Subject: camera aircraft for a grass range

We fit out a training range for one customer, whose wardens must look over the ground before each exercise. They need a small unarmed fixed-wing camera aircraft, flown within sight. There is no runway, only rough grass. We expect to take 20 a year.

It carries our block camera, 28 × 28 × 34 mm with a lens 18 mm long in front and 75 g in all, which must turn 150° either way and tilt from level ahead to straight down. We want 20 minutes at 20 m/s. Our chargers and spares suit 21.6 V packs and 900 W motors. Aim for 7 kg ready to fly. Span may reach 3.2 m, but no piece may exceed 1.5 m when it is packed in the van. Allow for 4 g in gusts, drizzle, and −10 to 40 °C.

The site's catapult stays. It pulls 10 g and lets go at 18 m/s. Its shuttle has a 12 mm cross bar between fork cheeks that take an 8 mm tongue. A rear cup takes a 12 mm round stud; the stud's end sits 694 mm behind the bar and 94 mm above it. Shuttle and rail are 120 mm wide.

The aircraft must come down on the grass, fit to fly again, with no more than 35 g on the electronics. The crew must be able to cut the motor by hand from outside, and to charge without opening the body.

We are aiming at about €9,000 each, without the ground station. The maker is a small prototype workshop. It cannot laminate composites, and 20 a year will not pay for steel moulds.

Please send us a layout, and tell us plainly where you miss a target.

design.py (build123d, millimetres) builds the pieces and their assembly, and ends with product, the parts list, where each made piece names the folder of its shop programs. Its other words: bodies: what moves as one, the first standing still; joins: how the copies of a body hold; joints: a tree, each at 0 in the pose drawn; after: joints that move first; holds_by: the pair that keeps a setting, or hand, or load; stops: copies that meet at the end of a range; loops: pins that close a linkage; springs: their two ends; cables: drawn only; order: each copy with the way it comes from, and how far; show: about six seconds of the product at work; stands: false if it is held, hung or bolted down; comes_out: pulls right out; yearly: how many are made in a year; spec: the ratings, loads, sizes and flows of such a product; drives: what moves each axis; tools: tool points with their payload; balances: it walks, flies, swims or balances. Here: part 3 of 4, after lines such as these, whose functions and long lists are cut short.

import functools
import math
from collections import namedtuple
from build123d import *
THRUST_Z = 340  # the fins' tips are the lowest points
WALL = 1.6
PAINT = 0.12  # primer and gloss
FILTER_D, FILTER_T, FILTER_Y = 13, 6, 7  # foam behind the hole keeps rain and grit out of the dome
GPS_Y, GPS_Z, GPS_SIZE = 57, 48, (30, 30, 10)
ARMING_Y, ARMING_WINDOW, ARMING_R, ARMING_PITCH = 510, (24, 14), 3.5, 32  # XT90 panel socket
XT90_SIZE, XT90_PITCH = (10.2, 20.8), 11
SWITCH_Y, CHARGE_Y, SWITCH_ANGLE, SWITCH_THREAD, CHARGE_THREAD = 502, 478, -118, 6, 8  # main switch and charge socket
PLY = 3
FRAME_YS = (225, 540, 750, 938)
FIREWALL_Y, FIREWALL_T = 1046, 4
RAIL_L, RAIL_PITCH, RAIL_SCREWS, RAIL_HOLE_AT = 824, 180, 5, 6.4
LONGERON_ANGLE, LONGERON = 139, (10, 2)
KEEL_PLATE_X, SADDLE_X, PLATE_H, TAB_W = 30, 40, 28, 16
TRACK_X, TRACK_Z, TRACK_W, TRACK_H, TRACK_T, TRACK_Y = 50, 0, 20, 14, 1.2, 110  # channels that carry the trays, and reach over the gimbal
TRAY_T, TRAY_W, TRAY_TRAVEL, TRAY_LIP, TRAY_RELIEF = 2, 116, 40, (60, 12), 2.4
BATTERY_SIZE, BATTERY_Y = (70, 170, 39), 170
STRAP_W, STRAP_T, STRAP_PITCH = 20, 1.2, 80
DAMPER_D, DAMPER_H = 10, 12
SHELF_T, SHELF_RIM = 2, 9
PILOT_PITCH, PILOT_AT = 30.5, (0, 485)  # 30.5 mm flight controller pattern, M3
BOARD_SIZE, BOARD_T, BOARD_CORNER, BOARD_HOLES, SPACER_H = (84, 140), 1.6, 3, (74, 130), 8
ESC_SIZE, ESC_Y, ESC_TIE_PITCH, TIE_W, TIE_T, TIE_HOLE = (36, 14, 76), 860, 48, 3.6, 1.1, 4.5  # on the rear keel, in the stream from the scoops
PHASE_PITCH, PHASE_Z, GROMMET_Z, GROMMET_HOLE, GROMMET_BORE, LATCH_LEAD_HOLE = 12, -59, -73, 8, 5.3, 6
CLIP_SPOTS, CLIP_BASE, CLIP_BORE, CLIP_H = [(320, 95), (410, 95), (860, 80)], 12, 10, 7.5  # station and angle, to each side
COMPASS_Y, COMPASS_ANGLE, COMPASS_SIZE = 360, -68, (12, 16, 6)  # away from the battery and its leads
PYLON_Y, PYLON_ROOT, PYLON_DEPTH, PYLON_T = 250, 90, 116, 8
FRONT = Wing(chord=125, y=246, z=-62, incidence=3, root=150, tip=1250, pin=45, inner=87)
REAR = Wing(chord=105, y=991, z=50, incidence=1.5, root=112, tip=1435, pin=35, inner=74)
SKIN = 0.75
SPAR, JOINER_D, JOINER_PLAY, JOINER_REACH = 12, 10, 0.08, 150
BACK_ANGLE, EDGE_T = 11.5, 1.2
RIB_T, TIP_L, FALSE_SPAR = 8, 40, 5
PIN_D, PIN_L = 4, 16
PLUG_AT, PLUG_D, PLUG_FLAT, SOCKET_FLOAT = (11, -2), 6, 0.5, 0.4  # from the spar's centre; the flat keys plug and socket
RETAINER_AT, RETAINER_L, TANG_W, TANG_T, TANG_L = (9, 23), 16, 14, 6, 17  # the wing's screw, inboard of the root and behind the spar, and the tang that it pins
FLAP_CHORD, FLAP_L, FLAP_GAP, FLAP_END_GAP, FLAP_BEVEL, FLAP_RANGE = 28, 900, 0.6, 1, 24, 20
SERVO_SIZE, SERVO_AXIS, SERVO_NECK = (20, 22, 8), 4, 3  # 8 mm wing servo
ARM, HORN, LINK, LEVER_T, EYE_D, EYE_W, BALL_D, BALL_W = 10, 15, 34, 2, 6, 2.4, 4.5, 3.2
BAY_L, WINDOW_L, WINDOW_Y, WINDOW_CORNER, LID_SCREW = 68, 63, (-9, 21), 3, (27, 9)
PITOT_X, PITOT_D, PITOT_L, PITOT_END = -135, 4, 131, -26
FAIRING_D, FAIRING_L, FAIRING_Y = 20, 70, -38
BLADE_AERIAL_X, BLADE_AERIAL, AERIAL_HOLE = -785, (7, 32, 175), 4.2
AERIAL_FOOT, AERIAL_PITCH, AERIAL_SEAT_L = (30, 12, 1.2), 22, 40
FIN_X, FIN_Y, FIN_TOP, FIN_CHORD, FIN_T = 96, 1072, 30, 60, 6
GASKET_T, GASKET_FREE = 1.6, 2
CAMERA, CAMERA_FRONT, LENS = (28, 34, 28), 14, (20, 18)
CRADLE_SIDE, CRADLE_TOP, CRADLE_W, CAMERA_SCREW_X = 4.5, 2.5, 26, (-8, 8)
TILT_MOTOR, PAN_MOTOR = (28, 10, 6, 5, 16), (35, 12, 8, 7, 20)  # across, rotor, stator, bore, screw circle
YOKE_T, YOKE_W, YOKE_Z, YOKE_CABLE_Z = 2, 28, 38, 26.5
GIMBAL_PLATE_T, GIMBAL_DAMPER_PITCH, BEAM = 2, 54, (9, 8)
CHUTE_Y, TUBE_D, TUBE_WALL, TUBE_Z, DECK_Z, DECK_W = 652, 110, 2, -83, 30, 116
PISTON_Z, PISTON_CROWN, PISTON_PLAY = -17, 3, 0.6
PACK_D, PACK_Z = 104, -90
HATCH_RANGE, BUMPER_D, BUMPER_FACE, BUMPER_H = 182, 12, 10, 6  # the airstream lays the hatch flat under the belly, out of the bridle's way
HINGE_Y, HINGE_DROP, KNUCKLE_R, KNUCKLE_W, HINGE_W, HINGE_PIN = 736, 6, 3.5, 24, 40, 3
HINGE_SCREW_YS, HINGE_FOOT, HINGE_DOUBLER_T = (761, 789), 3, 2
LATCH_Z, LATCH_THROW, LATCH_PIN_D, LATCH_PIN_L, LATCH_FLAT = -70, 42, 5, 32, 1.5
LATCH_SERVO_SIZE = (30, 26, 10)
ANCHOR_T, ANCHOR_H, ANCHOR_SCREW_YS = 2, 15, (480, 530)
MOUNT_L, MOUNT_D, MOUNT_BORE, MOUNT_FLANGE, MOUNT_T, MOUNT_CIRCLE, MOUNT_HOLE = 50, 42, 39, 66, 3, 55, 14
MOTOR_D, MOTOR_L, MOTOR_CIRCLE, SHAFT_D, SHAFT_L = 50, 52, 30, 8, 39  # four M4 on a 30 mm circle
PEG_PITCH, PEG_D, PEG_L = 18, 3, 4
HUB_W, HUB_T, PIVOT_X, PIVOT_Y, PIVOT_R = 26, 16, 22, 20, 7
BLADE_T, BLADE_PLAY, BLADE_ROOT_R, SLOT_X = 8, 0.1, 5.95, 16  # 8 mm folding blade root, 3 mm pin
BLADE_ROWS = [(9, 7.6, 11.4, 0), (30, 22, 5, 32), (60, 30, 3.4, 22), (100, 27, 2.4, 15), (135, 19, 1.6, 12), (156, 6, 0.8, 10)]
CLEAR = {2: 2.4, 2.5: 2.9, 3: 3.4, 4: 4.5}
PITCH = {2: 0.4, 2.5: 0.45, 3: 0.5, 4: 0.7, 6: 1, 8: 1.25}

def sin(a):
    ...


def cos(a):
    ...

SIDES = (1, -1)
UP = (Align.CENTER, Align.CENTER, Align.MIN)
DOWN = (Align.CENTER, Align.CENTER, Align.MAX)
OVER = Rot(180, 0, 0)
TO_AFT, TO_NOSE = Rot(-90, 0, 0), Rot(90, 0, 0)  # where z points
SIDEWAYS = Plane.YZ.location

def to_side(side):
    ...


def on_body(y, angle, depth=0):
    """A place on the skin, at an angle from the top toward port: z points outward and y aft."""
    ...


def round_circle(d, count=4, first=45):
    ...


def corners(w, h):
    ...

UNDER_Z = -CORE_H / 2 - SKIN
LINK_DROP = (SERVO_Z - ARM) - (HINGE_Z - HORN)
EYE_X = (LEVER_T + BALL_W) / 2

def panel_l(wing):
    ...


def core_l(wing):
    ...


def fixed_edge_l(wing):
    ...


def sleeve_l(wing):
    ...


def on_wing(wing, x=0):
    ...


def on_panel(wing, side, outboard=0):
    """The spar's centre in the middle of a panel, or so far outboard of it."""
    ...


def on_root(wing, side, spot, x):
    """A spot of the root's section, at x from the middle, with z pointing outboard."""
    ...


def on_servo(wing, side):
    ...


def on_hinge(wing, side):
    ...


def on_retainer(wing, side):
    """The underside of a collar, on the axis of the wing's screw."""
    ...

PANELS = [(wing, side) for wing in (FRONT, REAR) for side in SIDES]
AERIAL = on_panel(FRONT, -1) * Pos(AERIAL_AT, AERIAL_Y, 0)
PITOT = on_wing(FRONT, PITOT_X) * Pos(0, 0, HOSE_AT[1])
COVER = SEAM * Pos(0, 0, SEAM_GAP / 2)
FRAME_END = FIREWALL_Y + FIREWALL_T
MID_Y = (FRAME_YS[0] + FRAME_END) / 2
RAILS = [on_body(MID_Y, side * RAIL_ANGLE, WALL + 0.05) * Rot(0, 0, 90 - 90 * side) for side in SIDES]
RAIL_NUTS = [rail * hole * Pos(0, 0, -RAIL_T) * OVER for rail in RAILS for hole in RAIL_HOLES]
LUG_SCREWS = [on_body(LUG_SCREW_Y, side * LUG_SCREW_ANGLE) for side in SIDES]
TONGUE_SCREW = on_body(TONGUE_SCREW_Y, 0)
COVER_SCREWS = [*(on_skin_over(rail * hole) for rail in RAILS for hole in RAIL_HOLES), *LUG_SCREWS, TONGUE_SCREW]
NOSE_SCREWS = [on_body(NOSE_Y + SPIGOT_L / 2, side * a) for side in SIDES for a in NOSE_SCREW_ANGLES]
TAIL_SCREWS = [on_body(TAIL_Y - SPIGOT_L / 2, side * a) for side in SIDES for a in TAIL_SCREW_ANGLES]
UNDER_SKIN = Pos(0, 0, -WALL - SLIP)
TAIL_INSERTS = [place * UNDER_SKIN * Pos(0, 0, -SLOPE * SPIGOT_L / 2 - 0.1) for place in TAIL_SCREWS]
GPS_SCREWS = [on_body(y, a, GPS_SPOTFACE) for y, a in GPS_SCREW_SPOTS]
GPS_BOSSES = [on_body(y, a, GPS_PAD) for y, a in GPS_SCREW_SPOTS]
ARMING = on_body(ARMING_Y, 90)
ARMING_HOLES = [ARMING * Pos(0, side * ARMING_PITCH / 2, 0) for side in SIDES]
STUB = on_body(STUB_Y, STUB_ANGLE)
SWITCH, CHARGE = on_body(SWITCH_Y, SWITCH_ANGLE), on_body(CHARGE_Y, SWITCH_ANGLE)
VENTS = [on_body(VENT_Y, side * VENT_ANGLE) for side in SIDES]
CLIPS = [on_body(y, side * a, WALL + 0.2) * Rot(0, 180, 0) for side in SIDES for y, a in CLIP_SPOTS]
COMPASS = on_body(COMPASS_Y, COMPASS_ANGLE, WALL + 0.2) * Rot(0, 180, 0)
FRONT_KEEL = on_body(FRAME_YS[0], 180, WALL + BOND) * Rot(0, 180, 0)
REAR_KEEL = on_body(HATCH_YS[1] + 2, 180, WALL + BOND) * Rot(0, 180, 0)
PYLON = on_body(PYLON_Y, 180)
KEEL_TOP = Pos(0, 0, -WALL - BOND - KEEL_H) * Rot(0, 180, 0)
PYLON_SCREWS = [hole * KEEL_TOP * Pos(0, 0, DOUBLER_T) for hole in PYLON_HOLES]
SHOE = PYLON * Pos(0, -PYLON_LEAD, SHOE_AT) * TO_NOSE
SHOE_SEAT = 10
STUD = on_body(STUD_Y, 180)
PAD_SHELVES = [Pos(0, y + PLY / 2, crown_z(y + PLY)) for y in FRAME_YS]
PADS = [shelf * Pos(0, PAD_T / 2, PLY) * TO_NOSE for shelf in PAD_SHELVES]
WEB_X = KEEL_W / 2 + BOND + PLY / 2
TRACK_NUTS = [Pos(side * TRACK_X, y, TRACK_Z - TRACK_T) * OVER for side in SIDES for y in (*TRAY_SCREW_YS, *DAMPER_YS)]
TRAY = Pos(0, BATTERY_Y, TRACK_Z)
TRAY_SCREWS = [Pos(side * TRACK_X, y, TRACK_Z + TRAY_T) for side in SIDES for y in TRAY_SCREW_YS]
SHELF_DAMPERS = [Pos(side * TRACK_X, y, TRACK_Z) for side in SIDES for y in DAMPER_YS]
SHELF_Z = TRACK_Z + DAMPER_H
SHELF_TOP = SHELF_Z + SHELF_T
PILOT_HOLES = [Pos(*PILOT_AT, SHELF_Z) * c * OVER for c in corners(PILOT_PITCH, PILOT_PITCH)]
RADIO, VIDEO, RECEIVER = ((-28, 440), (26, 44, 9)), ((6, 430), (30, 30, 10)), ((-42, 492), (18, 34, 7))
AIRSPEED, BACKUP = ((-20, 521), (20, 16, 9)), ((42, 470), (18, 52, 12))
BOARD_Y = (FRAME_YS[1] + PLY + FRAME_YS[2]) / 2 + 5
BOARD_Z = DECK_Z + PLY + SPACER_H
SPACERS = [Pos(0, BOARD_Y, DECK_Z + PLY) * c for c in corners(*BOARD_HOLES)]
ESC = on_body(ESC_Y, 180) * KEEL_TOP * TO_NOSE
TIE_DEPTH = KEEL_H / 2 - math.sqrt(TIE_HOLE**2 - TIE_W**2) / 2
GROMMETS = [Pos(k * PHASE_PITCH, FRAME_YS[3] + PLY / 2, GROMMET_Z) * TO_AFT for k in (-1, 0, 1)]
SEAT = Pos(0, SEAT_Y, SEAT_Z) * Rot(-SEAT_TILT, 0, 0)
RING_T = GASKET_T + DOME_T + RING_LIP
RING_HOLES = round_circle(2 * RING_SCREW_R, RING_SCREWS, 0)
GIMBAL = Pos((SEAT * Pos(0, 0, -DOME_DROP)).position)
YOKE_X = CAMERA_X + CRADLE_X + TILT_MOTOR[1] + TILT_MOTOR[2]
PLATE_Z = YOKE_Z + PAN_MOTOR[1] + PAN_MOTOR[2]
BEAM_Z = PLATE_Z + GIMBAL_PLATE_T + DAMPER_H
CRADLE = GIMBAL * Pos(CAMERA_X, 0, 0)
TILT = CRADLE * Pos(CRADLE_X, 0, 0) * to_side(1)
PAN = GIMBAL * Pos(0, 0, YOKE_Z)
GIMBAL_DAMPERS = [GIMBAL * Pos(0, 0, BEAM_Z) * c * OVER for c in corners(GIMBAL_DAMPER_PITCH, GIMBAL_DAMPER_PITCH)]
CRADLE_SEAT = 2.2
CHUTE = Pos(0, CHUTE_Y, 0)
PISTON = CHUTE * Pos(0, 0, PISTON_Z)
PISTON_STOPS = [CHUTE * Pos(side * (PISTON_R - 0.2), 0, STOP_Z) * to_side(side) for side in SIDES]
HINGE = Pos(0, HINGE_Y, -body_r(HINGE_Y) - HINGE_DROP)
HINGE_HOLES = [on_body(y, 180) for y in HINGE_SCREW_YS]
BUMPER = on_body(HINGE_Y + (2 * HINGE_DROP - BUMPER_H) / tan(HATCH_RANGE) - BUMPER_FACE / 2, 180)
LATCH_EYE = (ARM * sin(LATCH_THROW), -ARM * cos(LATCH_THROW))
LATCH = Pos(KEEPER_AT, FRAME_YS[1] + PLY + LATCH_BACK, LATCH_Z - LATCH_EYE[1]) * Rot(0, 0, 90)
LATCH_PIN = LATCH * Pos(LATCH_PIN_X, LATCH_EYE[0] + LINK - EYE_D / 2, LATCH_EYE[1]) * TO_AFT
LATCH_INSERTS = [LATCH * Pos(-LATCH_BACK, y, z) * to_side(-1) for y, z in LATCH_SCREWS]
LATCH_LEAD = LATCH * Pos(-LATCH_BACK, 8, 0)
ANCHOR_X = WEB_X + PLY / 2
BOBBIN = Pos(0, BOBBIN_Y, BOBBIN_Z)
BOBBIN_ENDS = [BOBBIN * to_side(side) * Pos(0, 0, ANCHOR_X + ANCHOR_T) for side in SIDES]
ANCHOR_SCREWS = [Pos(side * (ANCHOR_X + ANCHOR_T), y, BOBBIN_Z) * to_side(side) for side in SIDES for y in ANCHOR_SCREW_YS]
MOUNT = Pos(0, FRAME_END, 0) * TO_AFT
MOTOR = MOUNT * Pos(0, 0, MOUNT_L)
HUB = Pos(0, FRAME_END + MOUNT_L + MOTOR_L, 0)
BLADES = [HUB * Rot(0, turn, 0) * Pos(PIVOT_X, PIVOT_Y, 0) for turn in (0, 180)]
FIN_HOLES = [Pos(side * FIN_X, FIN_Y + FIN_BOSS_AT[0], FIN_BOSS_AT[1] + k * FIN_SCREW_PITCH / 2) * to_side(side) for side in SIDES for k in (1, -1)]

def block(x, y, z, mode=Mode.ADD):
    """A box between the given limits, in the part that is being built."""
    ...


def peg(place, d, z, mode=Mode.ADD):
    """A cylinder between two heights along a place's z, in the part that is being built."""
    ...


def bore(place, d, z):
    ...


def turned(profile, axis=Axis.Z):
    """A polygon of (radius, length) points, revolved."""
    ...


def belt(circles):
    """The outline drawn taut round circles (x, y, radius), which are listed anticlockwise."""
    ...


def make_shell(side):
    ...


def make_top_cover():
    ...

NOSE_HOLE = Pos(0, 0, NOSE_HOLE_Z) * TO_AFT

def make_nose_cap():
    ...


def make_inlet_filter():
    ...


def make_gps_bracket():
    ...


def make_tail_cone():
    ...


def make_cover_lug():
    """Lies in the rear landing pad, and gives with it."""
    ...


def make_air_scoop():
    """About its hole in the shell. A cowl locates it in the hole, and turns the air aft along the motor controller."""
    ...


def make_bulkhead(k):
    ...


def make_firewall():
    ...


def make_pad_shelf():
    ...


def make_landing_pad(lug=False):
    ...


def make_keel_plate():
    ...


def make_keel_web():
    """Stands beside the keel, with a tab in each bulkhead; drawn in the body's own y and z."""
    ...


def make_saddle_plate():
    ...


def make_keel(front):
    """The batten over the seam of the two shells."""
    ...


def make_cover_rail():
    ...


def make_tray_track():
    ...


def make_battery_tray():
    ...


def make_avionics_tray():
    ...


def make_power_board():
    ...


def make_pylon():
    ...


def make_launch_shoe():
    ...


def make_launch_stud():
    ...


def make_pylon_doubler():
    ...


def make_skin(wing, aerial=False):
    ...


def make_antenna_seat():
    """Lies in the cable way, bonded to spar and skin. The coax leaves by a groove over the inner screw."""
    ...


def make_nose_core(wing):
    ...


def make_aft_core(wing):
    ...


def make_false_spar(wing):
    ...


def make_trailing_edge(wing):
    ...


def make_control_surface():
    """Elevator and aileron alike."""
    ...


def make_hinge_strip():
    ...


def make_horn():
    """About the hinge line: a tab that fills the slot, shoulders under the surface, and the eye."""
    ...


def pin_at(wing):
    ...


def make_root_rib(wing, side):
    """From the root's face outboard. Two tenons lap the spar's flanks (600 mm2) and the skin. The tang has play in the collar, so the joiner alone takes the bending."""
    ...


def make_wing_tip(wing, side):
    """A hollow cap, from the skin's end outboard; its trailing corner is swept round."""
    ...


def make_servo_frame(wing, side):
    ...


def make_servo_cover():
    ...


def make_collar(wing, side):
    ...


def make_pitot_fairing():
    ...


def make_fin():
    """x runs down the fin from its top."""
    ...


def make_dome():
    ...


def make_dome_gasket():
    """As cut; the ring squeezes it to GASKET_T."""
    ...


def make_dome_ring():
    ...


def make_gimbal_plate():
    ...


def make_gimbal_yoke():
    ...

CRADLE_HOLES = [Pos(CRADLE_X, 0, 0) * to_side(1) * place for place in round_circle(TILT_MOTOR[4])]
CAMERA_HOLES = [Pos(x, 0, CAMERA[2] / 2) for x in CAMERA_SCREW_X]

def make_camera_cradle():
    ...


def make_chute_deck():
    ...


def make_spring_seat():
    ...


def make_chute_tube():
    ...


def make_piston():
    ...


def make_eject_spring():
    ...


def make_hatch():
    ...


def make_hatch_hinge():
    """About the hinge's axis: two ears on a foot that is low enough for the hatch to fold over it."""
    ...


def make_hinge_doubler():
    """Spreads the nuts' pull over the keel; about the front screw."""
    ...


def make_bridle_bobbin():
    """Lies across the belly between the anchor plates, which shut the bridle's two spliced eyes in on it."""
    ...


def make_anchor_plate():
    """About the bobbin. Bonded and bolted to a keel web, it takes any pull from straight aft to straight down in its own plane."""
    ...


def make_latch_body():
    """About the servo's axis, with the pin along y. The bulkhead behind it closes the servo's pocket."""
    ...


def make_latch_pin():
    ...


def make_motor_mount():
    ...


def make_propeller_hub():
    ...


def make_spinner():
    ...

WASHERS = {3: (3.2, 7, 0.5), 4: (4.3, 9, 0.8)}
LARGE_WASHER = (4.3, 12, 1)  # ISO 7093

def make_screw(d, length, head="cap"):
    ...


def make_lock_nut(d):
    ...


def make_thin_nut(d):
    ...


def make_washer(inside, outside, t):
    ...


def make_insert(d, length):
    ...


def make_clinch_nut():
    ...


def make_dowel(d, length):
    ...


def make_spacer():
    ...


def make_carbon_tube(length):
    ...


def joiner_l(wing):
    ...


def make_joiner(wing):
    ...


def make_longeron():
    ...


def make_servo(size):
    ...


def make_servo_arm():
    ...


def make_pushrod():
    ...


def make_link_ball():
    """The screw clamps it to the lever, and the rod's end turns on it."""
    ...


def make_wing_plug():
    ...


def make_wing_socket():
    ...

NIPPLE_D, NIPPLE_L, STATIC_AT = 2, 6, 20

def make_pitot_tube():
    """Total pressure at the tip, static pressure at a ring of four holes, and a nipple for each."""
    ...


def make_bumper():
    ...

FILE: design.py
def make_unit(size, edge=1.5):
    """A boxed radio, sensor or controller, standing on z = 0."""
    with BuildPart() as unit:
        with BuildSketch():
            RectangleRounded(size[0], size[1], edge)
        extrude(amount=size[2])
        chamfer(unit.edges().group_by(Axis.Z)[-1], edge / 2)
    return unit.part


AIR_PORTS = [Pos(-AIRSPEED[1][0] / 2, y, 5) * to_side(-1) for y in (0, -5)]


def make_airspeed_sensor():
    with BuildPart() as sensor:
        add(make_unit(AIRSPEED[1]))
        for place in AIR_PORTS:
            peg(place, NIPPLE_D, (0, NIPPLE_L))
    return sensor.part


SWITCH_SIZE, CHARGE_SIZE, PANEL_SEAT = (12, 13, 14), (11, 12), -WALL - 0.2


def make_main_switch():
    with BuildPart() as switch:
        with Locations((0, 0, PANEL_SEAT)):
            Box(*SWITCH_SIZE, align=DOWN)
        add(turned([(0, PANEL_SEAT), (SWITCH_THREAD / 2, PANEL_SEAT), (SWITCH_THREAD / 2, 5), (1.4, 5), (1.4, 7), (2.3, 8), (2.3, 13), (1.3, 14), (0, 14)]))
    return switch.part


def make_charge_socket():
    with BuildPart() as socket:
        peg(Pos(), CHARGE_SIZE[0], (PANEL_SEAT - CHARGE_SIZE[1], PANEL_SEAT))
        peg(Pos(), CHARGE_THREAD, (PANEL_SEAT, 7))
        for place in round_circle(3.4, 2):
            bore(place, 1, (1, 8))
    return socket.part


PILOT_SIZE, GIMBAL_BOX = (38, 38, 14), (36, 36, 9)


def make_autopilot():
    with BuildPart() as pilot:
        add(make_unit(PILOT_SIZE, 3))
        for place in corners(PILOT_PITCH, PILOT_PITCH):
            bore(place, 3, (-1, 6))
        for side in SIDES:  # sockets
            for k in (-1, 0, 1):
                block((side * 15, side * 20), (9 * k - 3.5, 9 * k + 3.5), (8, 11.5), Mode.SUBTRACT)
    return pilot.part


def make_battery():
    """Two layers of nine 18650 cells between end plates."""
    w, length, high = BATTERY_SIZE
    with BuildPart() as pack:
        Box(w, length, high, align=UP)
        fillet(pack.edges().filter_by(Axis.X), 3)
        for k in range(8):
            block((2.5 - w / 2, w / 2 - 2.5), (18.5 * (k - 3.5) - 1, 18.5 * (k - 3.5) + 1), (high - 1.5, high + 1), Mode.SUBTRACT)
    return pack.part


def make_band(w, h, width, t):
    """A strap or cable tie, closed round a bundle of w by h."""
    with BuildPart() as band:
        with BuildSketch():
            RectangleRounded(w + 2 * t, h + 2 * t, t)
            Rectangle(w, h, mode=Mode.SUBTRACT)
        extrude(amount=width / 2, both=True)
    return band.part


def make_motor_controller():
    w, t, high = ESC_SIZE
    with BuildPart() as esc:
        block((-w / 2, w / 2), (0, t), (-high / 2, high / 2))
        for k in range(7):  # heat sink
            block((4.6 * (k - 3) - 1.3, 4.6 * (k - 3) + 1.3), (t - 4, t + 1), (-high, high), Mode.SUBTRACT)
    return esc.part


def make_damper():
    return turned([(0, -4.5), (1.5, -4.5), (1.5, 0), (DAMPER_D / 2, 0), (DAMPER_D / 2, 2), (DAMPER_D / 2 - 1, DAMPER_H / 2), (DAMPER_D / 2, DAMPER_H - 2), (DAMPER_D / 2, DAMPER_H),
                   (1.5, DAMPER_H), (1.5, DAMPER_H - 5), (0, DAMPER_H - 5)])


def make_arming_socket():
    with BuildPart() as socket:
        with BuildSketch():
            RectangleRounded(ARMING_WINDOW[1] + 4, ARMING_PITCH + 8, 4)
        extrude(amount=2)
        with BuildSketch():
            RectangleRounded(ARMING_WINDOW[1], ARMING_WINDOW[0], ARMING_R)
        extrude(amount=-14)
        Box(*XT90_SIZE, 12, mode=Mode.SUBTRACT)
        for side in SIDES:
            bore(Pos(0, side * ARMING_PITCH / 2, 0), CLEAR[3], (-1, 3))
    return socket.part


def make_arming_plug():
    with BuildPart() as plug:
        with Locations((0, 0, -6)):
            Box(XT90_SIZE[0] + 0.04, XT90_SIZE[1] + 0.04, 16, align=UP)  # XT90, a push fit
        with BuildSketch(Plane.YZ):
            with Locations((0, 10)):
                Circle(7.5)
                with Locations((0, 2)):
                    Circle(2.5, mode=Mode.SUBTRACT)
        extrude(amount=2, both=True)
    return plug.part


def make_stub_antenna():
    with BuildPart() as stub:
        Cylinder(12, 24, align=UP)
        fillet(stub.edges().sort_by(Axis.Z)[-1], 9)
        peg(Pos(), 6, (0, -8))
    return stub.part


def make_blade_antenna():
    t, chord, length = BLADE_AERIAL
    with BuildPart() as blade:
        with BuildSketch():
            add(belt([(0, 0, t / 2), (0, 0.6 * chord, 1), (0, 0, t / 2), (0, 2.5 - 0.4 * chord, 1.5)]))
        extrude(amount=-length)
        with BuildSketch():
            RectangleRounded(*AERIAL_FOOT[:2], 4)
            with GridLocations(AERIAL_PITCH, 0, 2, 1):
                Circle(CLEAR[2] / 2, mode=Mode.SUBTRACT)
        extrude(amount=-AERIAL_FOOT[2])
        peg(Pos(), AERIAL_HOLE - 0.2, (0, SKIN))
    return blade.part


def make_gimbal_rotor(motor):
    across, rotor, _, hollow, circle = motor
    with BuildPart() as bell:
        add(turned([(hollow / 2, 0), (across / 2 - 0.8, 0), (across / 2, 0.8), (across / 2, rotor - 0.3), (across / 2 - 2, rotor - 0.3), (across / 2 - 2, 4.5),
                    (hollow / 2 + 1, 4.5), (hollow / 2 + 1, rotor + 3), (hollow / 2, rotor + 3)]))
        for place in round_circle(circle):
            bore(place, 2, (-1, 4))
    return bell.part


def make_gimbal_stator(motor):
    across, rotor, stator, hollow, circle = motor
    with BuildPart() as base:
        add(turned([(hollow / 2 + 1.03, 5), (across / 2 - 2.4, 5), (across / 2 - 2.4, rotor), (across / 2, rotor), (across / 2, rotor + stator), (hollow / 2, rotor + stator),
                    (hollow / 2, rotor + 3.05), (hollow / 2 + 1.03, rotor + 3.05)]))
        for place in round_circle(circle):
            bore(place, 2, (rotor + stator - 4, rotor + stator + 1))
    return base.part


def make_bush(hole, length, flange=0):
    """Lines a hole that leads run through."""
    r = hole / 2 - 0.03
    collar = [(r, 0), (r + 1, 0), (r + 1, flange), (r - 0.4, flange)] if flange else [(r, 0), (r - 0.4, 0)]
    return turned([(r - 0.4, -length), (r, -length), *collar])


def make_grommet():
    r, flange, grip, end = GROMMET_HOLE / 2, GROMMET_HOLE / 2 + 1.3, PLY / 2, PLY / 2 + 1.5
    half = [(GROMMET_BORE / 2, end), (flange - 0.6, end), (flange, end - 0.6), (flange, grip), (r, grip)]
    return turned([*half, *((x, -z) for x, z in reversed(half))])


def make_cable_clip():
    with BuildPart() as clip:
        Box(CLIP_BASE, CLIP_BASE, 1.5, align=UP)
        block((-3, 3), (-2.5, 2.5), (1, CLIP_H))
        peg(Pos(0, 0, CLIP_H) * TO_AFT, CLIP_BORE + 2.4, (-2.5, 2.5))
        bore(Pos(0, 0, CLIP_H) * TO_AFT, CLIP_BORE, (-3, 3))
        block((-0.4, 0.4), (-3, 3), (CLIP_H, CLIP_H + CLIP_BORE), Mode.SUBTRACT)  # the loop springs open here
    return clip.part


def make_camera():
    w, length, high = CAMERA
    with BuildPart() as camera:
        block((-w / 2, w / 2), (-CAMERA_FRONT, length - CAMERA_FRONT), (-high / 2, high / 2))
        chamfer(camera.edges().filter_by(Axis.Y), 4)
        peg(TO_NOSE, LENS[0], (CAMERA_FRONT, CAMERA_FRONT + LENS[1]))
        bore(TO_NOSE, LENS[0] - 4, (CAMERA_FRONT + LENS[1] - 2, 50))
        for place in CAMERA_HOLES:
            bore(place, 2, (1, -4.5))
    return camera.part


def make_parachute():
    """The canopy, packed in its bag."""
    with BuildPart() as pack:
        Cylinder(PACK_D / 2, PISTON_Z - PACK_Z, align=UP)
        fillet(pack.edges().filter_by(GeomType.CIRCLE), 8)
    return pack.part


def make_motor_stator():
    with BuildPart() as stator:
        add(turned([(6, 0), (MOTOR_D / 2 - 1, 0), (MOTOR_D / 2 - 1, 7), (9, 7), (9, 13), (20, 13), (20, 39), (9, 39), (9, 43.9), (SHAFT_D / 2 + 0.02, 43.9), (SHAFT_D / 2 + 0.02, 2), (6, 2)]))
        for place in round_circle(MOTOR_CIRCLE):
            bore(place, 4, (-1, 8))
    return stator.part


def make_motor_rotor():
    with BuildPart() as rotor:
        add(turned([(0, 1), (SHAFT_D / 2, 1), (SHAFT_D / 2, 44), (20.5, 44), (20.5, 9), (MOTOR_D / 2, 9), (MOTOR_D / 2, MOTOR_L - 6), (MOTOR_D / 2 - 6, MOTOR_L), (SHAFT_D / 2, MOTOR_L),
                    (SHAFT_D / 2, MOTOR_L + SHAFT_L - 0.8), (SHAFT_D / 2 - 0.8, MOTOR_L + SHAFT_L), (0, MOTOR_L + SHAFT_L)]))
        for side in SIDES:
            peg(Pos(side * PEG_PITCH / 2, 0, 0), PEG_D, (MOTOR_L - 1, MOTOR_L + PEG_L))
        for place in round_circle(31, 6, 30):
            bore(place, 7, (40, MOTOR_L + 1))
    return rotor.part


def make_blade():
    """Folded aft along y. The square heel of the root stops it when it is open, the inner edge when it is shut.

    Left-handed: it turns anticlockwise seen from behind, its thick edge leading, and so keeps the spinner's thread tight."""
    r = BLADE_ROOT_R
    with BuildPart() as blade:
        with BuildSketch():
            Polygon((-r, -r), (r, -r), (r, 10), (-r, 10), align=None)
            with Locations((-r, -r)):
                Rectangle(r, r, align=(Align.MIN, Align.MIN), mode=Mode.SUBTRACT)
            Circle(r)
            Circle(1.52, mode=Mode.SUBTRACT)
        extrude(amount=BLADE_T / 2, both=True)
        sections = []
        for y, chord, thick, pitch in BLADE_ROWS:
            outline = [Vector(thick / 2 * cos(30 * k) * (1 - 0.25 * sin(30 * k) * (y > 10)), 0, chord / 2 * sin(30 * k)) for k in range(12)]
            sections.append(Pos(0, y, 0) * Rot(0, -pitch, 0) * Wire([Edge.make_spline(outline, periodic=True, parameters=list(range(13)))]))
        add(Solid.make_loft(sections, ruled=True))
    return blade.part


# ================================================================ assembly
AIR = Pos(0, 0, THRUST_Z)


def at(*places):
    """Places given from the thrust line, as seen from the floor."""
    return [AIR * place for place in places]


def panels(place, wing=None):
    return at(*[place(w, side) for w, side in PANELS if wing in (None, w)])


def lift(places, z):
    return [place * Pos(0, 0, z) for place in places]


def handed(side, axis):
    """Turns a piece half round for the starboard wing."""
    return Rot(*(180 * (side < 0) * k for k in axis))


def on_lid(wing, side):
    return on_servo(wing, side) * Pos(0, 0, -SERVO_SIZE[2] / 2 - SKIN)


def on_arm_eye(wing, side):
    return on_servo(wing, side) * Pos(side * EYE_X, 0, -ARM)


def on_horn_eye(wing, side):
    return on_hinge(wing, side) * Pos(side * EYE_X, 0, -HORN)


def pairs(wing, offset, place=on_panel):
    return at(*[place(wing, side) * Pos(side * end * offset, 0, 0) for side in SIDES for end in (-1, 1)])


LID_SCREWS = [on_lid(wing, side) * Pos(end * LID_SCREW[0], LID_SCREW[1], 0) * OVER for wing, side in PANELS for end in SIDES]
EYE_FACE = Pos(0, 0, BALL_W / 2)
ARM_SCREWS = [on_arm_eye(wing, side) * to_side(side) * EYE_FACE for wing, side in PANELS]
HORN_SCREWS = [on_horn_eye(wing, side) * to_side(side) * EYE_FACE for wing, side in PANELS]
LATCH_EYES = [LATCH * Pos(EYE_X, LATCH_EYE[0] + run, LATCH_EYE[1]) for run in (0, LINK)]
LATCH_LINK_SCREWS = [eye * to_side(1) * EYE_FACE for eye in LATCH_EYES]
RETAINERS = [on_retainer(wing, side) * Pos(0, 0, RETAINER_L) for wing, side in PANELS]
COLLAR_INSERTS = [on_retainer(wing, side) * OVER for wing, side in PANELS]
SKIN_INSERTS = [*(place * UNDER_SKIN for place in NOSE_SCREWS), *TAIL_INSERTS, *(place * UNDER_SKIN for place in (*LUG_SCREWS, TONGUE_SCREW))]
RING_INSERTS = [SEAT * place * OVER for place in RING_HOLES]
PAN_SCREWS = [PAN * place * Pos(0, 0, -YOKE_T) * OVER for place in round_circle(PAN_MOTOR[4])]
PLATE_SCREWS = [GIMBAL * place * Pos(0, 0, PLATE_Z + GIMBAL_PLATE_T) for place in round_circle(PAN_MOTOR[4])]
TILT_SCREWS = [TILT * place * Pos(0, 0, TILT_MOTOR[1] + TILT_MOTOR[2] + YOKE_T) for place in round_circle(TILT_MOTOR[4])]
CRADLE_SCREWS = [CRADLE * place * Pos(0, 0, -CRADLE_SEAT) * OVER for place in CRADLE_HOLES]
CAMERA_SCREWS = [CRADLE * place * Pos(0, 0, CRADLE_TOP) for place in CAMERA_HOLES]
DAMPER_SCREWS = [*lift(GIMBAL_DAMPERS, DAMPER_H + GIMBAL_PLATE_T), *lift(SHELF_DAMPERS, DAMPER_H + SHELF_T)]
SPACER_SCREWS = [*(place * Pos(0, 0, -PLY) * OVER for place in SPACERS), *lift(SPACERS, SPACER_H + BOARD_T)]
MOTOR_SCREWS = [MOTOR * place * Pos(0, 0, -MOUNT_T) * OVER for place in round_circle(MOTOR_CIRCLE)]
MOUNT_WASHERS = [MOUNT * place * Pos(0, 0, -FIREWALL_T) * OVER for place in round_circle(MOUNT_CIRCLE)]
MOUNT_NUTS = [MOUNT * place * Pos(0, 0, MOUNT_T) for place in round_circle(MOUNT_CIRCLE)]
HINGE_NUTS = [place * KEEL_TOP * Pos(0, 0, HINGE_DOUBLER_T) for place in HINGE_HOLES]
ANCHOR_WASHERS = [place * Pos(0, 0, -ANCHOR_T - PLY) * OVER for place in ANCHOR_SCREWS]
STUD_WASHER = STUD * KEEL_TOP
LATCH_BUSH = LATCH_LEAD * Pos(-PLY, 0, 0) * to_side(-1)
AERIAL_SCREWS = [AERIAL * Pos(end * AERIAL_PITCH / 2, 0, UNDER_Z - AERIAL_FOOT[2]) * OVER for end in SIDES]
STUB_NUT = STUB * Pos(0, 0, -WALL - 0.15) * OVER
HINGE_ENDS = [HINGE * to_side(side) * Pos(0, 0, HINGE_W / 2) for side in SIDES]
ARMING_NUTS = [place * Pos(0, 0, -WALL - 0.04) * OVER for place in ARMING_HOLES]
PIVOTS = [HUB * Pos(side * PIVOT_X, PIVOT_Y, HUB_T / 2) for side in SIDES]
PIVOT_NUTS = [place * Pos(0, 0, -HUB_T) * OVER for place in PIVOTS]
YOKE_BUSHES = [PAN * Pos(0, 0, -YOKE_T) * OVER, *(GIMBAL * Pos(YOKE_X + YOKE_T, 0, z) * to_side(1) for z in (YOKE_CABLE_Z, 0))]
CONTROLLER = GIMBAL * Pos(0, 0, BEAM_Z + BEAM[1])

if __name__ == "__main__":
    button, flanged = make_screw(3, 6, "button"), make_screw(3, 6, "flange")
    insert, clinch, damper = make_insert(3, 4), make_clinch_nut(), make_damper()
    servo, arm, pushrod = make_servo(SERVO_SIZE), make_servo_arm(), make_pushrod()
    surface, horn, strip, lid = make_control_surface(), make_horn(), make_hinge_strip(), make_servo_cover()
    plug, socket, pin = make_wing_plug(), make_wing_socket(), make_dowel(PIN_D, PIN_L)

    def each(piece, places):
        return [place * piece for place in places]

    assembly = Compound(children=[
        AIR * make_shell(1),  # Port shell-1
        AIR * make_shell(-1),  # Starboard shell-1
        AIR * COVER * make_top_cover(),  # Top cover-1
        AIR * make_nose_cap(),  # Nose cap-1
        AIR * NOSE_HOLE * Pos(0, 0, FILTER_Y) * make_inlet_filter(),  # Inlet filter-1
        AIR * make_tail_cone(),  # Tail cone-1
        AIR * make_cover_lug(),  # Cover lug-1
        *each(make_air_scoop(), at(*VENTS)),  # Air scoop
        *each(flanged, at(*lift(COVER_SCREWS, PAINT))),  # Cover screw
        *each(flanged, at(*NOSE_SCREWS, *TAIL_SCREWS)),  # Shell screw
        *each(insert, at(*SKIN_INSERTS)),  # Shell insert
        AIR * make_gps_bracket(),  # GPS bracket-1
        AIR * Pos(0, GPS_Y, GPS_Z) * make_unit(GPS_SIZE),  # GPS receiver-1
        *each(insert, at(*GPS_BOSSES)),  # GPS insert
        *each(make_screw(3, 8, "button"), at(*GPS_SCREWS)),  # GPS screw

        AIR * Pos(0, FRAME_YS[0] + PLY, 0) * TO_NOSE * make_bulkhead(0),  # Nose bulkhead-1
        AIR * Pos(0, FRAME_YS[1] + PLY, 0) * TO_NOSE * make_bulkhead(1),  # Latch bulkhead-1
        AIR * Pos(0, FRAME_YS[2] + PLY, 0) * TO_NOSE * make_bulkhead(2),  # Hinge bulkhead-1
        AIR * Pos(0, FRAME_YS[3] + PLY, 0) * TO_NOSE * make_bulkhead(3),  # Saddle bulkhead-1
        AIR * Pos(0, FRAME_END, 0) * TO_NOSE * make_firewall(),  # Firewall-1
        *each(make_pad_shelf(), at(*PAD_SHELVES)),  # Pad shelf
        *each(make_landing_pad(), at(*PADS[:3])),  # Landing pad
        AIR * PADS[3] * make_landing_pad(lug=True),  # Rear landing pad-1
        *each(make_keel_plate(), at(*[Pos(side * KEEL_PLATE_X - PLY / 2, FRONT.y, FRONT.z) * SIDEWAYS for side in SIDES])),  # Keel plate
        *each(make_keel_web(), at(*[Pos(side * WEB_X - PLY / 2, 0, 0) * SIDEWAYS for side in SIDES])),  # Keel web
        *each(make_saddle_plate(), at(*[Pos(side * SADDLE_X - PLY / 2, REAR.y, REAR.z) * SIDEWAYS for side in SIDES])),  # Saddle plate
        AIR * FRONT_KEEL * make_keel(True),  # Front keel-1
        AIR * REAR_KEEL * make_keel(False),  # Rear keel-1
        *each(make_longeron(), at(*[on_body(MID_Y, side * LONGERON_ANGLE, WALL + 0.15) for side in SIDES])),  # Longeron
        *each(make_cover_rail(), at(*RAILS)),  # Cover rail
        *each(make_tray_track(), at(*[Pos(side * TRACK_X, TRACK_Y, TRACK_Z) for side in SIDES])),  # Tray track
        *each(clinch, at(*RAIL_NUTS)),  # Rail nut
        *each(clinch, at(*TRACK_NUTS)),  # Track nut
        AIR * on_wing(FRONT) * make_carbon_tube(sleeve_l(FRONT)),  # Front sleeve-1
        AIR * on_wing(REAR) * make_carbon_tube(sleeve_l(REAR)),  # Rear sleeve-1
        AIR * on_wing(FRONT) * to_side(1) * make_joiner(FRONT),  # Front joiner-1
        AIR * on_wing(REAR) * to_side(1) * make_joiner(REAR),  # Rear joiner-1
        AIR * on_wing(FRONT) * make_collar(FRONT, 1),  # Front port collar-1
        AIR * on_wing(FRONT) * make_collar(FRONT, -1),  # Front starboard collar-1
        AIR * on_wing(REAR) * make_collar(REAR, 1),  # Rear port collar-1
        AIR * on_wing(REAR) * make_collar(REAR, -1),  # Rear starboard collar-1
        AIR * PITOT * Pos(0, FAIRING_Y, 0) * TO_NOSE * make_pitot_fairing(),  # Pitot fairing-1
        AIR * PITOT * Pos(0, PITOT_END, 0) * TO_NOSE * make_pitot_tube(),  # Pitot tube-1

        AIR * PYLON * Pos(-PYLON_T / 2, 0, 0) * SIDEWAYS * make_pylon(),  # Launch pylon-1
        AIR * PYLON * KEEL_TOP * make_pylon_doubler(),  # Pylon doubler-1
        *each(make_screw(4, 25), at(*PYLON_SCREWS)),  # Pylon screw
        AIR * SHOE * make_launch_shoe(),  # Launch shoe-1
        AIR * SHOE * Pos(0, 0, SHOE_SEAT) * make_screw(4, 20),  # Shoe screw-1
        AIR * STUD * make_launch_stud(),  # Launch stud-1
        AIR * STUD_WASHER * Pos(0, 0, LARGE_WASHER[2]) * make_screw(4, 20),  # Stud screw-1

        AIR * on_panel(FRONT, 1) * make_skin(FRONT),  # Front port skin-1
        AIR * on_panel(FRONT, -1) * make_skin(FRONT, aerial=True),  # Front starboard skin-1
        *each(make_skin(REAR), panels(on_panel, REAR)),  # Rear skin
        *each(make_carbon_tube(panel_l(FRONT)), panels(on_panel, FRONT)),  # Front spar
        *each(make_carbon_tube(panel_l(REAR)), panels(on_panel, REAR)),  # Rear spar
        *each(make_nose_core(FRONT), panels(on_panel, FRONT)),  # Front nose core
        *each(make_nose_core(REAR), panels(on_panel, REAR)),  # Rear nose core
        *each(make_aft_core(FRONT), pairs(FRONT, (BAY_L + core_l(FRONT)) / 2)),  # Front aft core
        *each(make_aft_core(REAR), pairs(REAR, (BAY_L + core_l(REAR)) / 2)),  # Rear aft core
        *each(make_false_spar(FRONT), panels(on_panel, FRONT)),  # Front false spar
        *each(make_false_spar(REAR), panels(on_panel, REAR)),  # Rear false spar
        *each(make_trailing_edge(FRONT), pairs(FRONT, (panel_l(FRONT) - fixed_edge_l(FRONT)) / 2, on_hinge)),  # Front trailing edge
        *each(make_trailing_edge(REAR), pairs(REAR, (panel_l(REAR) - fixed_edge_l(REAR)) / 2, on_hinge)),  # Rear trailing edge
        AIR * on_wing(FRONT, FRONT.root) * make_root_rib(FRONT, 1),  # Front port root rib-1
        AIR * on_wing(FRONT, -FRONT.root) * make_root_rib(FRONT, -1),  # Front starboard root rib-1
        AIR * on_wing(REAR, REAR.root) * make_root_rib(REAR, 1),  # Rear port root rib-1
        AIR * on_wing(REAR, -REAR.root) * make_root_rib(REAR, -1),  # Rear starboard root rib-1
        AIR * on_panel(FRONT, 1, panel_l(FRONT) / 2) * make_wing_tip(FRONT, 1),  # Front port tip-1
        AIR * on_panel(FRONT, -1, panel_l(FRONT) / 2) * make_wing_tip(FRONT, -1),  # Front starboard tip-1
        AIR * on_panel(REAR, 1, panel_l(REAR) / 2) * make_wing_tip(REAR, 1),  # Rear port tip-1
        AIR * on_panel(REAR, -1, panel_l(REAR) / 2) * make_wing_tip(REAR, -1),  # Rear starboard tip-1
        *each(pin, panels(lambda w, s: on_root(w, s, pin_at(w), w.root + RIB_T - PIN_L))),  # Incidence pin
        *each(plug, panels(lambda w, s: on_root(w, s, PLUG_AT, w.root))),  # Wing plug
        *each(socket, panels(lambda w, s: on_root(w, s, PLUG_AT, w.root))),  # Wing socket
        *each(make_screw(4, RETAINER_L, "button"), at(*RETAINERS)),  # Wing screw
        *each(make_insert(4, 4), at(*COLLAR_INSERTS)),  # Collar insert
        AIR * on_panel(FRONT, 1) * make_servo_frame(FRONT, 1),  # Front port servo frame-1
        AIR * on_panel(FRONT, -1) * make_servo_frame(FRONT, -1),  # Front starboard servo frame-1
        AIR * on_panel(REAR, 1) * make_servo_frame(REAR, 1),  # Rear port servo frame-1
        AIR * on_panel(REAR, -1) * make_servo_frame(REAR, -1),  # Rear starboard servo frame-1
        *each(lid, panels(on_lid)),  # Servo cover
        *each(make_screw(2.2, 6.5, "pan"), at(*LID_SCREWS)),  # Servo cover screw
        *each(servo, panels(lambda w, s: on_servo(w, s) * handed(s, (0, 1, 0)))),  # Servo
        *each(arm, panels(lambda w, s: on_servo(w, s) * handed(s, (0, 0, 1)))),  # Servo arm
        *each(pushrod, panels(lambda w, s: on_arm_eye(w, s) * Rot(-math.degrees(math.asin(LINK_DROP / LINK)), 0, 0)) + at(LATCH_EYES[0])),  # Pushrod
        *each(make_link_ball(), at(*lift([*ARM_SCREWS, LATCH_LINK_SCREWS[0], *HORN_SCREWS, LATCH_LINK_SCREWS[1]], -BALL_W / 2))),  # Link ball
        *each(make_screw(2, 6), at(*ARM_SCREWS, LATCH_LINK_SCREWS[0])),  # Arm screw
        *each(make_screw(2, 6), at(*HORN_SCREWS, LATCH_LINK_SCREWS[1])),  # Horn screw
        *each(surface, panels(on_hinge)),  # Control surface
        *each(horn, panels(lambda w, s: on_hinge(w, s) * Pos(-LEVER_T / 2, 0, 0) * SIDEWAYS)),  # Horn
        *each(strip, panels(lambda w, s: on_hinge(w, s) * Pos(0, -FLAP_GAP / 2, 0) * Rot(-BACK_ANGLE, 0, 0))),  # Hinge strip
        AIR * AERIAL * make_antenna_seat(),  # Antenna seat-1
        AIR * AERIAL * Pos(0, 0, UNDER_Z) * make_blade_antenna(),  # Blade antenna-1
        *each(make_screw(2.2, 6.5, "pan"), at(*AERIAL_SCREWS)),  # Antenna screw

        *each(make_fin(), at(*[Plane((side * (FIN_X + FIN_T / 2), FIN_Y, FIN_TOP), x_dir=(0, 0, -1), z_dir=(1, 0, 0)).location for side in SIDES])),  # Fin
        *each(make_insert(4, 8), at(*FIN_HOLES)),  # Fin insert
        *each(make_washer(*LARGE_WASHER), at(*lift(FIN_HOLES, FIN_T), *ANCHOR_WASHERS, STUD_WASHER)),  # Large washer
        *each(make_screw(4, 12, "pan"), at(*lift(FIN_HOLES, FIN_T + LARGE_WASHER[2]))),  # Fin screw

        AIR * SEAT * make_dome(),  # Dome-1
        AIR * SEAT * Pos(0, 0, -(GASKET_T + GASKET_FREE) / 2) * make_dome_gasket(),  # Dome gasket-1
        AIR * SEAT * make_dome_ring(),  # Dome ring-1
        *each(make_insert(2.5, 4), at(*RING_INSERTS)),  # Dome insert
        *each(make_screw(2.5, 10, "button"), at(*lift(RING_INSERTS, RING_T))),  # Dome screw
        *each(insert, at(*GIMBAL_DAMPERS)),  # Gimbal insert
        *each(damper, at(*GIMBAL_DAMPERS, *SHELF_DAMPERS)),  # Damper
        *each(button, at(*DAMPER_SCREWS)),  # Damper screw
        AIR * GIMBAL * Pos(0, 0, PLATE_Z) * make_gimbal_plate(),  # Gimbal plate-1
        AIR * GIMBAL * Pos(0, 0, PLATE_Z + GIMBAL_PLATE_T) * make_bush(PAN_MOTOR[3], GIMBAL_PLATE_T, 0.6),  # Plate bush-1
        AIR * PAN * make_gimbal_stator(PAN_MOTOR),  # Pan stator-1
        AIR * PAN * make_gimbal_rotor(PAN_MOTOR),  # Pan rotor-1
        AIR * GIMBAL * make_gimbal_yoke(),  # Gimbal yoke-1
        AIR * TILT * make_gimbal_stator(TILT_MOTOR),  # Tilt stator-1
        AIR * TILT * make_gimbal_rotor(TILT_MOTOR),  # Tilt rotor-1
        AIR * CRADLE * make_camera_cradle(),  # Camera cradle-1
        *each(make_bush(PAN_MOTOR[3], YOKE_T, 0.6), at(*YOKE_BUSHES[:2])),  # Yoke bush
        AIR * YOKE_BUSHES[2] * make_bush(TILT_MOTOR[3], YOKE_T, 0.6),  # Tilt bush-1
        AIR * TILT * make_bush(TILT_MOTOR[3], CRADLE_SIDE),  # Cradle bush-1
        AIR * CRADLE * make_camera(),  # Camera-1
        *each(make_screw(2, 5), at(*PLATE_SCREWS, *PAN_SCREWS, *TILT_SCREWS, *CRADLE_SCREWS)),  # Gimbal screw
        *each(make_screw(2, 6), at(*CAMERA_SCREWS)),  # Camera screw
        AIR * CONTROLLER * make_unit(GIMBAL_BOX),  # Gimbal controller-1

        AIR * TRAY * make_battery_tray(),  # Battery tray-1
        AIR * TRAY * Pos(0, 0, TRAY_T) * make_battery(),  # Battery-1
        *each(make_band(BATTERY_SIZE[0], BATTERY_SIZE[2] + TRAY_T, STRAP_W, STRAP_T), at(*[TRAY * Pos(0, k * STRAP_PITCH / 2, (BATTERY_SIZE[2] + TRAY_T) / 2) * TO_NOSE for k in SIDES])),  # Battery strap
        *each(make_washer(*WASHERS[3]), at(*TRAY_SCREWS)),  # Tray washer
        *each(make_screw(3, 6), at(*lift(TRAY_SCREWS, WASHERS[3][2]))),  # Tray screw
        AIR * Pos(0, 0, SHELF_Z) * make_avionics_tray(),  # Avionics tray-1
        AIR * Pos(*PILOT_AT, SHELF_TOP) * make_autopilot(),  # Autopilot-1
        *each(button, at(*PILOT_HOLES)),  # Autopilot screw
        AIR * Pos(*RADIO[0], SHELF_TOP) * make_unit(RADIO[1]),  # Telemetry radio-1
        AIR * Pos(*VIDEO[0], SHELF_TOP) * make_unit(VIDEO[1]),  # Video transmitter-1
        AIR * Pos(*RECEIVER[0], SHELF_TOP) * make_unit(RECEIVER[1]),  # Control receiver-1
        AIR * Pos(*AIRSPEED[0], SHELF_TOP) * make_airspeed_sensor(),  # Airspeed sensor-1
        AIR * Pos(*BACKUP[0], SHELF_TOP) * make_unit(BACKUP[1]),  # Backup battery-1
        AIR * Pos(0, BOARD_Y, BOARD_Z) * make_power_board(),  # Power board-1
        *each(make_spacer(), at(*SPACERS)),  # Board spacer
        *each(button, at(*SPACER_SCREWS[:4])),  # Spacer screw
        *each(make_screw(3, 5, "button"), at(*SPACER_SCREWS[4:])),  # Board screw
        AIR * ESC * make_motor_controller(),  # Motor controller-1
        *each(make_band(ESC_SIZE[0], ESC_SIZE[1] + TIE_DEPTH, TIE_W, TIE_T), at(*[ESC * Pos(0, (ESC_SIZE[1] - TIE_DEPTH) / 2, k * ESC_TIE_PITCH / 2) for k in SIDES])),  # Cable tie
        AIR * ARMING * make_arming_socket(),  # Arming socket-1
        AIR * ARMING * make_arming_plug(),  # Arming plug-1
        *each(make_screw(3, 10, "button"), at(*lift(ARMING_HOLES, 2))),  # Socket screw
        *each(make_lock_nut(3), at(*ARMING_NUTS)),  # Socket nut
        AIR * SWITCH * make_main_switch(),  # Main switch-1
        AIR * SWITCH * make_thin_nut(SWITCH_THREAD),  # Switch nut-1
        AIR * CHARGE * make_charge_socket(),  # Charge socket-1
        AIR * CHARGE * make_thin_nut(CHARGE_THREAD),  # Charge nut-1
        AIR * STUB * make_stub_antenna(),  # Video antenna-1
        AIR * STUB_NUT * make_thin_nut(6),  # Antenna nut-1
        AIR * COMPASS * make_unit(COMPASS_SIZE),  # Compass-1
        *each(make_cable_clip(), at(*CLIPS)),  # Cable clip
        *each(make_grommet(), at(*GROMMETS)),  # Grommet
        AIR * LATCH_BUSH * make_bush(LATCH_LEAD_HOLE, PLY, 0.6),  # Latch bush-1

        AIR * CHUTE * Pos(0, 0, DECK_Z) * make_chute_deck(),  # Parachute deck-1
        AIR * CHUTE * Pos(0, 0, DECK_Z - PLY) * make_spring_seat(),  # Spring seat-1
        AIR * CHUTE * Pos(0, 0, TUBE_Z) * make_chute_tube(),  # Parachute tube-1
        AIR * PISTON * make_piston(),  # Piston-1
        *each(insert, at(*PISTON_STOPS)),  # Piston insert
        *each(make_screw(3, 5), at(*PISTON_STOPS)),  # Piston screw
        AIR * CHUTE * Pos(0, 0, PISTON_Z + PISTON_CROWN) * make_eject_spring(),  # Eject spring-1
        AIR * CHUTE * Pos(0, 0, PACK_Z) * make_parachute(),  # Parachute-1
        AIR * make_hatch(),  # Hatch-1
        AIR * HINGE * make_hatch_hinge(),  # Hatch hinge-1
        AIR * BUMPER * OVER * make_bumper(),  # Hatch bumper-1
        AIR * HINGE_ENDS[0] * make_screw(HINGE_PIN, 45),  # Hinge bolt-1
        AIR * HINGE_HOLES[0] * KEEL_TOP * make_hinge_doubler(),  # Hinge doubler-1
        *each(make_screw(3, 22), at(*lift(HINGE_HOLES, HINGE_FOOT))),  # Hinge screw
        *each(make_lock_nut(3), at(*HINGE_NUTS, HINGE_ENDS[1])),  # Hinge nut
        *each(make_anchor_plate(), at(*[BOBBIN * Pos(side * (ANCHOR_X + ANCHOR_T / 2) - ANCHOR_T / 2, 0, 0) * SIDEWAYS for side in SIDES])),  # Anchor plate
        *each(make_screw(4, 12), at(*ANCHOR_SCREWS)),  # Anchor screw
        *each(make_lock_nut(4), at(*lift(ANCHOR_WASHERS, LARGE_WASHER[2]), BOBBIN_ENDS[1])),  # Anchor nut
        AIR * BOBBIN * to_side(1) * make_bridle_bobbin(),  # Bridle bobbin-1
        AIR * BOBBIN_ENDS[0] * make_screw(4, 40),  # Bobbin screw-1
        AIR * LATCH * make_latch_body(),  # Latch body-1
        AIR * LATCH * make_servo(LATCH_SERVO_SIZE),  # Latch servo-1
        AIR * LATCH * Rot(LATCH_THROW, 0, 0) * arm,  # Latch servo arm-1
        AIR * LATCH_PIN * make_latch_pin(),  # Latch pin-1
        *each(insert, at(*LATCH_INSERTS)),  # Latch insert
        *each(make_screw(3, 8), at(*lift(LATCH_INSERTS, PLY))),  # Latch screw

        AIR * MOUNT * make_motor_mount(),  # Motor mount-1
        *each(make_washer(*WASHERS[4]), at(*MOUNT_WASHERS)),  # Mount washer
        *each(make_screw(4, 16), at(*lift(MOUNT_WASHERS, WASHERS[4][2]))),  # Mount screw
        *each(make_lock_nut(4), at(*MOUNT_NUTS)),  # Mount nut
        *each(make_screw(4, 8), at(*MOTOR_SCREWS)),  # Motor screw
        AIR * MOTOR * make_motor_stator(),  # Motor stator-1
        AIR * MOTOR * make_motor_rotor(),  # Motor rotor-1
        AIR * HUB * make_propeller_hub(),  # Propeller hub-1
        *each(make_blade(), at(*BLADES)),  # Propeller blade
        *each(make_screw(3, 22), at(*PIVOTS)),  # Blade bolt
        *each(make_lock_nut(3), at(*PIVOT_NUTS)),  # Blade nut
        AIR * HUB * Pos(0, PIVOT_Y + PIVOT_R, 0) * TO_AFT * make_spinner(),  # Spinner-1
    ])


# ================================================================ product
ORANGE, BLACK, BARE = "#f57f1e paint", "black plastic", "aluminium"
ALU, SHEET_ALU = "aluminium 6061-T6", "aluminium 5052-H32"
X, Y, Z = Vector(1, 0, 0), Vector(0, 1, 0), Vector(0, 0, 1)
PANEL_NAMES = ["port elevator", "starboard elevator", "port aileron", "starboard aileron"]


def numbers(vector):
    return [round(v, 4) for v in vector]


def spot(place):
    return numbers((AIR * place).position)


def way(place, local=Z):
    return numbers((place * Pos(local)).position - place.position)


def some(name, *which):
    return [f"{name}-{k}" for k in which]


def span(name, first, last):
    return some(name, *range(first, last + 1))


def made(material, finish, *names, **more):
    return {name: {"folder": name.lower().replace(" ", "_"), "material": material, "finish": finish, **more} for name in names}


def standard(size, *names, **more):
    return {name: {"bought": size, **more} for name in names}


def unit(name, sold_as, material, finish, grams, **more):
    return {name: {"bought": sold_as, "material": material, "finish": finish, "grams": round(grams, 1), **more}}


def thread(place, d, z0, z1, male=False):
    return {"male": male, "d": d, "pitch": PITCH[d], "from": numbers((place * Pos(0, 0, z0)).position), "to": numbers((place * Pos(0, 0, z1)).position)}


def both(*names):
    return [f"{wing} {name}" for name in names for wing in ("Front", "Rear")]


def carbon_tube(name, length):
    return unit(name, f"pull-wound carbon tube 12 x 12 with hoop plies, bore 10 +0.05/-0, {length:.0f} long", "carbon fibre", BLACK, 0.101 * length)


def carbon_rod(name, length):
    return unit(name, f"pultruded carbon rod, centreless-ground to {JOINER_D - JOINER_PLAY:g} +-0.02, ends chamfered, {length} long", "carbon fibre", BLACK, 0.12 * length)


def gimbal_motor(name, motor, size, grams):
    sold_as, top = f"brushless gimbal motor {size}, 0.05 N m, hollow shaft, magnetic encoder, end stops, 12 V 6 W", motor[1] + motor[2]
    return {**unit(f"{name} stator", sold_as, "aluminium", "black paint", 0.55 * grams, threads=[thread(p, 2, top, top - 4) for p in round_circle(motor[4])]),
            **unit(f"{name} rotor", sold_as, "aluminium", "dark grey paint", 0.45 * grams, threads=[thread(p, 2, 0, 4) for p in round_circle(motor[4])])}


SERVO_NAME = "wing servo 8 mm, coreless, steel gears 250:1, 0.5 N m, 5 V 1 A, with plug-in lead and 10 mm arm"
LATCH_SERVO_NAME = "servo 10 mm, coreless, steel gears 320:1, 0.8 N m, 5 V 1.5 A, with plug-in lead and 10 mm arm"
LINK_NAME = "M2 pushrod with two ball ends, 34 between centres"
SKIN_SCREW_NAME = "flanged button head screw ISO 7380-2 M3 x 6, with a nylon locking patch"
MOTOR_NAME = "brushless outrunner motor 5052, 430 rpm/V, 21.6 V 900 W, M8 shaft"
pieces = {
    **made("ABS", ORANGE, "Port shell", "Starboard shell", "Top cover", "Servo cover"),
    # A skin is sprung 9 wider at its open rear edge (0.1% strain), goes over the glued core from the front, and is closed on it in a vacuum bag.
    **made("ABS", ORANGE, "Front port skin", "Front starboard skin", "Rear skin", flexible=True),
    **made("PA12", ORANGE, "Nose cap", "Tail cone", *both("port collar", "starboard collar", "port root rib", "starboard root rib", "port tip", "starboard tip"), "Hatch", "Hatch hinge", "Air scoop"),
    **made("PA12", "white plastic", "Cover lug", "GPS bracket", *both("port servo frame", "starboard servo frame"), "Antenna seat", "Piston", "Latch body"),
    **made("plywood", "plywood", "Nose bulkhead", "Latch bulkhead", "Hinge bulkhead", "Saddle bulkhead", "Firewall", "Keel plate", "Keel web", "Saddle plate", "Parachute deck", "Spring seat", "Pad shelf"),
    **made("spruce", "spruce", "Rear keel", *both("false spar")),
    **made("spruce", ORANGE, *both("trailing edge"), "Control surface", "Fin"),
    **made("beech", "beech", "Front keel"),
    **made("foam", "#9cc8e6 foam", *both("nose core", "aft core")),  # extruded polystyrene, profiled with a hot wire and only cut to length here
    **made("foam", "black foam", "Inlet filter"),  # open-cell polyurethane
    **made("foam", "dark grey foam", "Landing pad", "Rear landing pad"),  # semi-rigid polyurethane that crushes at 0.23 MPa and recovers
    **made("fabric", "#f57f1e fabric", "Hinge strip", flexible=True),  # aramid tape
    **made(SHEET_ALU, BARE, "Cover rail", "Tray track", "Battery tray", "Pylon doubler", "Hinge doubler", "Anchor plate", "Horn"),
    **made(SHEET_ALU, "black anodised aluminium", "Gimbal plate", "Gimbal yoke"),
    **made(ALU, "black anodised aluminium", "Launch pylon"),  # paint would spoil its fit in the shuttle
    **made(ALU, "black anodised aluminium", "Dome ring", "Camera cradle", "Motor mount", "Propeller hub", "Spinner", "Bridle bobbin", "Launch stud"),
    **made("acetal (POM)", "#23262b plastic", "Launch shoe"),
    **made("ABS", "white plastic", "Pitot fairing"),
    **made("stainless steel 304", "stainless steel", "Eject spring"),
    **made("stainless steel 303", "stainless steel", "Latch pin"),
    **made("PC", "#101014 tinted plastic", "Dome"),
    **made("PC", "light grey plastic", "Parachute tube"),
    **made("silicone", "black rubber", "Dome gasket"),
    **made("phenolic laminate", "#5a4a2c plastic", "Avionics tray"),
    **made("FR4", "green plastic", "Power board"),
    **standard("ISO7380 M3x6", "Damper screw", "Autopilot screw", "Spacer screw", finish="stainless steel"),
    **standard(SKIN_SCREW_NAME, "Cover screw", "Shell screw", material="stainless steel", finish="stainless steel", grams=0.6, threads=[thread(Pos(), 3, 0, -6, male=True)]),
    **standard("ISO7380 M3x5", "Board screw"), **standard("ISO7380 M2.5x10", "Dome screw"),
    **standard("ISO7380 M3x8", "GPS screw", finish="stainless steel"), **standard("ISO7380 M3x10", "Socket screw", finish="stainless steel"),
    **standard("ISO4762 M2x5", "Gimbal screw"), **standard("ISO4762 M2x6", "Arm screw", "Horn screw", "Camera screw"),
    **standard("ISO4762 M3x5", "Piston screw"), **standard("ISO4762 M3x6", "Tray screw"), **standard("ISO4762 M3x8", "Latch screw"), **standard("ISO4762 M3x22", "Hinge screw"),
    **standard("ISO4762 M4x8", "Motor screw"), **standard("ISO4762 M4x16", "Mount screw"), **standard("ISO4762 M4x20", "Shoe screw", "Stud screw"), **standard("ISO4762 M4x25", "Pylon screw"),
    **standard("ISO4762 M4x12", "Anchor screw"), **standard("ISO4762 M4x40", "Bobbin screw"),
    **standard("ISO7380 M4x16", "Wing screw", finish="stainless steel"),  # with a nylon locking patch
    **standard("ISO7045 M4x12", "Fin screw"), **standard("TAPPING 2.2x6.5", "Servo cover screw", "Antenna screw"),
    **standard("ISO10511 M3", "Hinge nut", "Blade nut", "Socket nut"), **standard("ISO10511 M4", "Mount nut", "Anchor nut"),
    **standard("ISO4035 M6", "Antenna nut", "Switch nut"), **standard("ISO4035 M8", "Charge nut"), **standard(f"FOOT {BUMPER_D}x{BUMPER_H}", "Hatch bumper"),
    **standard("ISO7089 M3", "Tray washer"), **standard("ISO7089 M4", "Mount washer"), **standard("CLINCH M3", "Rail nut", "Track nut"),
    **standard("INSERT M3x4", "Shell insert", "GPS insert", "Gimbal insert", "Latch insert", "Piston insert"), **standard("INSERT M2.5x4", "Dome insert"),
    **standard("INSERT M4x8", "Fin insert"), **standard("INSERT M4x4", "Collar insert"),
    **standard(f"ISO2338 {PIN_D}x{PIN_L}", "Incidence pin"), **standard("ISO4762 M3x45", "Hinge bolt"),
    **unit("Large washer", "large washer ISO 7093 M4, 4.3 x 12 x 1", "stainless steel", "stainless steel", 0.8),
    **unit("Blade bolt", "propeller blade bolt M3 x 22, grade 12.9, plain shank 15 long", "steel", "blackened steel", 1.6, threads=[thread(Pos(), 3, -15, -22, male=True)]),
    **carbon_tube("Front spar", panel_l(FRONT)), **carbon_tube("Rear spar", panel_l(REAR)), **carbon_tube("Front sleeve", sleeve_l(FRONT)), **carbon_tube("Rear sleeve", sleeve_l(REAR)),
    **carbon_rod("Front joiner", joiner_l(FRONT)), **carbon_rod("Rear joiner", joiner_l(REAR)),
    **unit("Longeron", f"pultruded carbon strip 10 x 2 x {RAIL_L}", "carbon fibre", BLACK, 0.031 * RAIL_L),
    **unit("Servo", SERVO_NAME, "aluminium", "#b02020 paint", 8.5),
    **unit("Servo arm", SERVO_NAME, "aluminium", BARE, 1, threads=[thread(Pos(0, 0, -ARM) * to_side(1), 2, 1, -1)]),
    **unit("Latch servo", LATCH_SERVO_NAME, "aluminium", "#b02020 paint", 22),
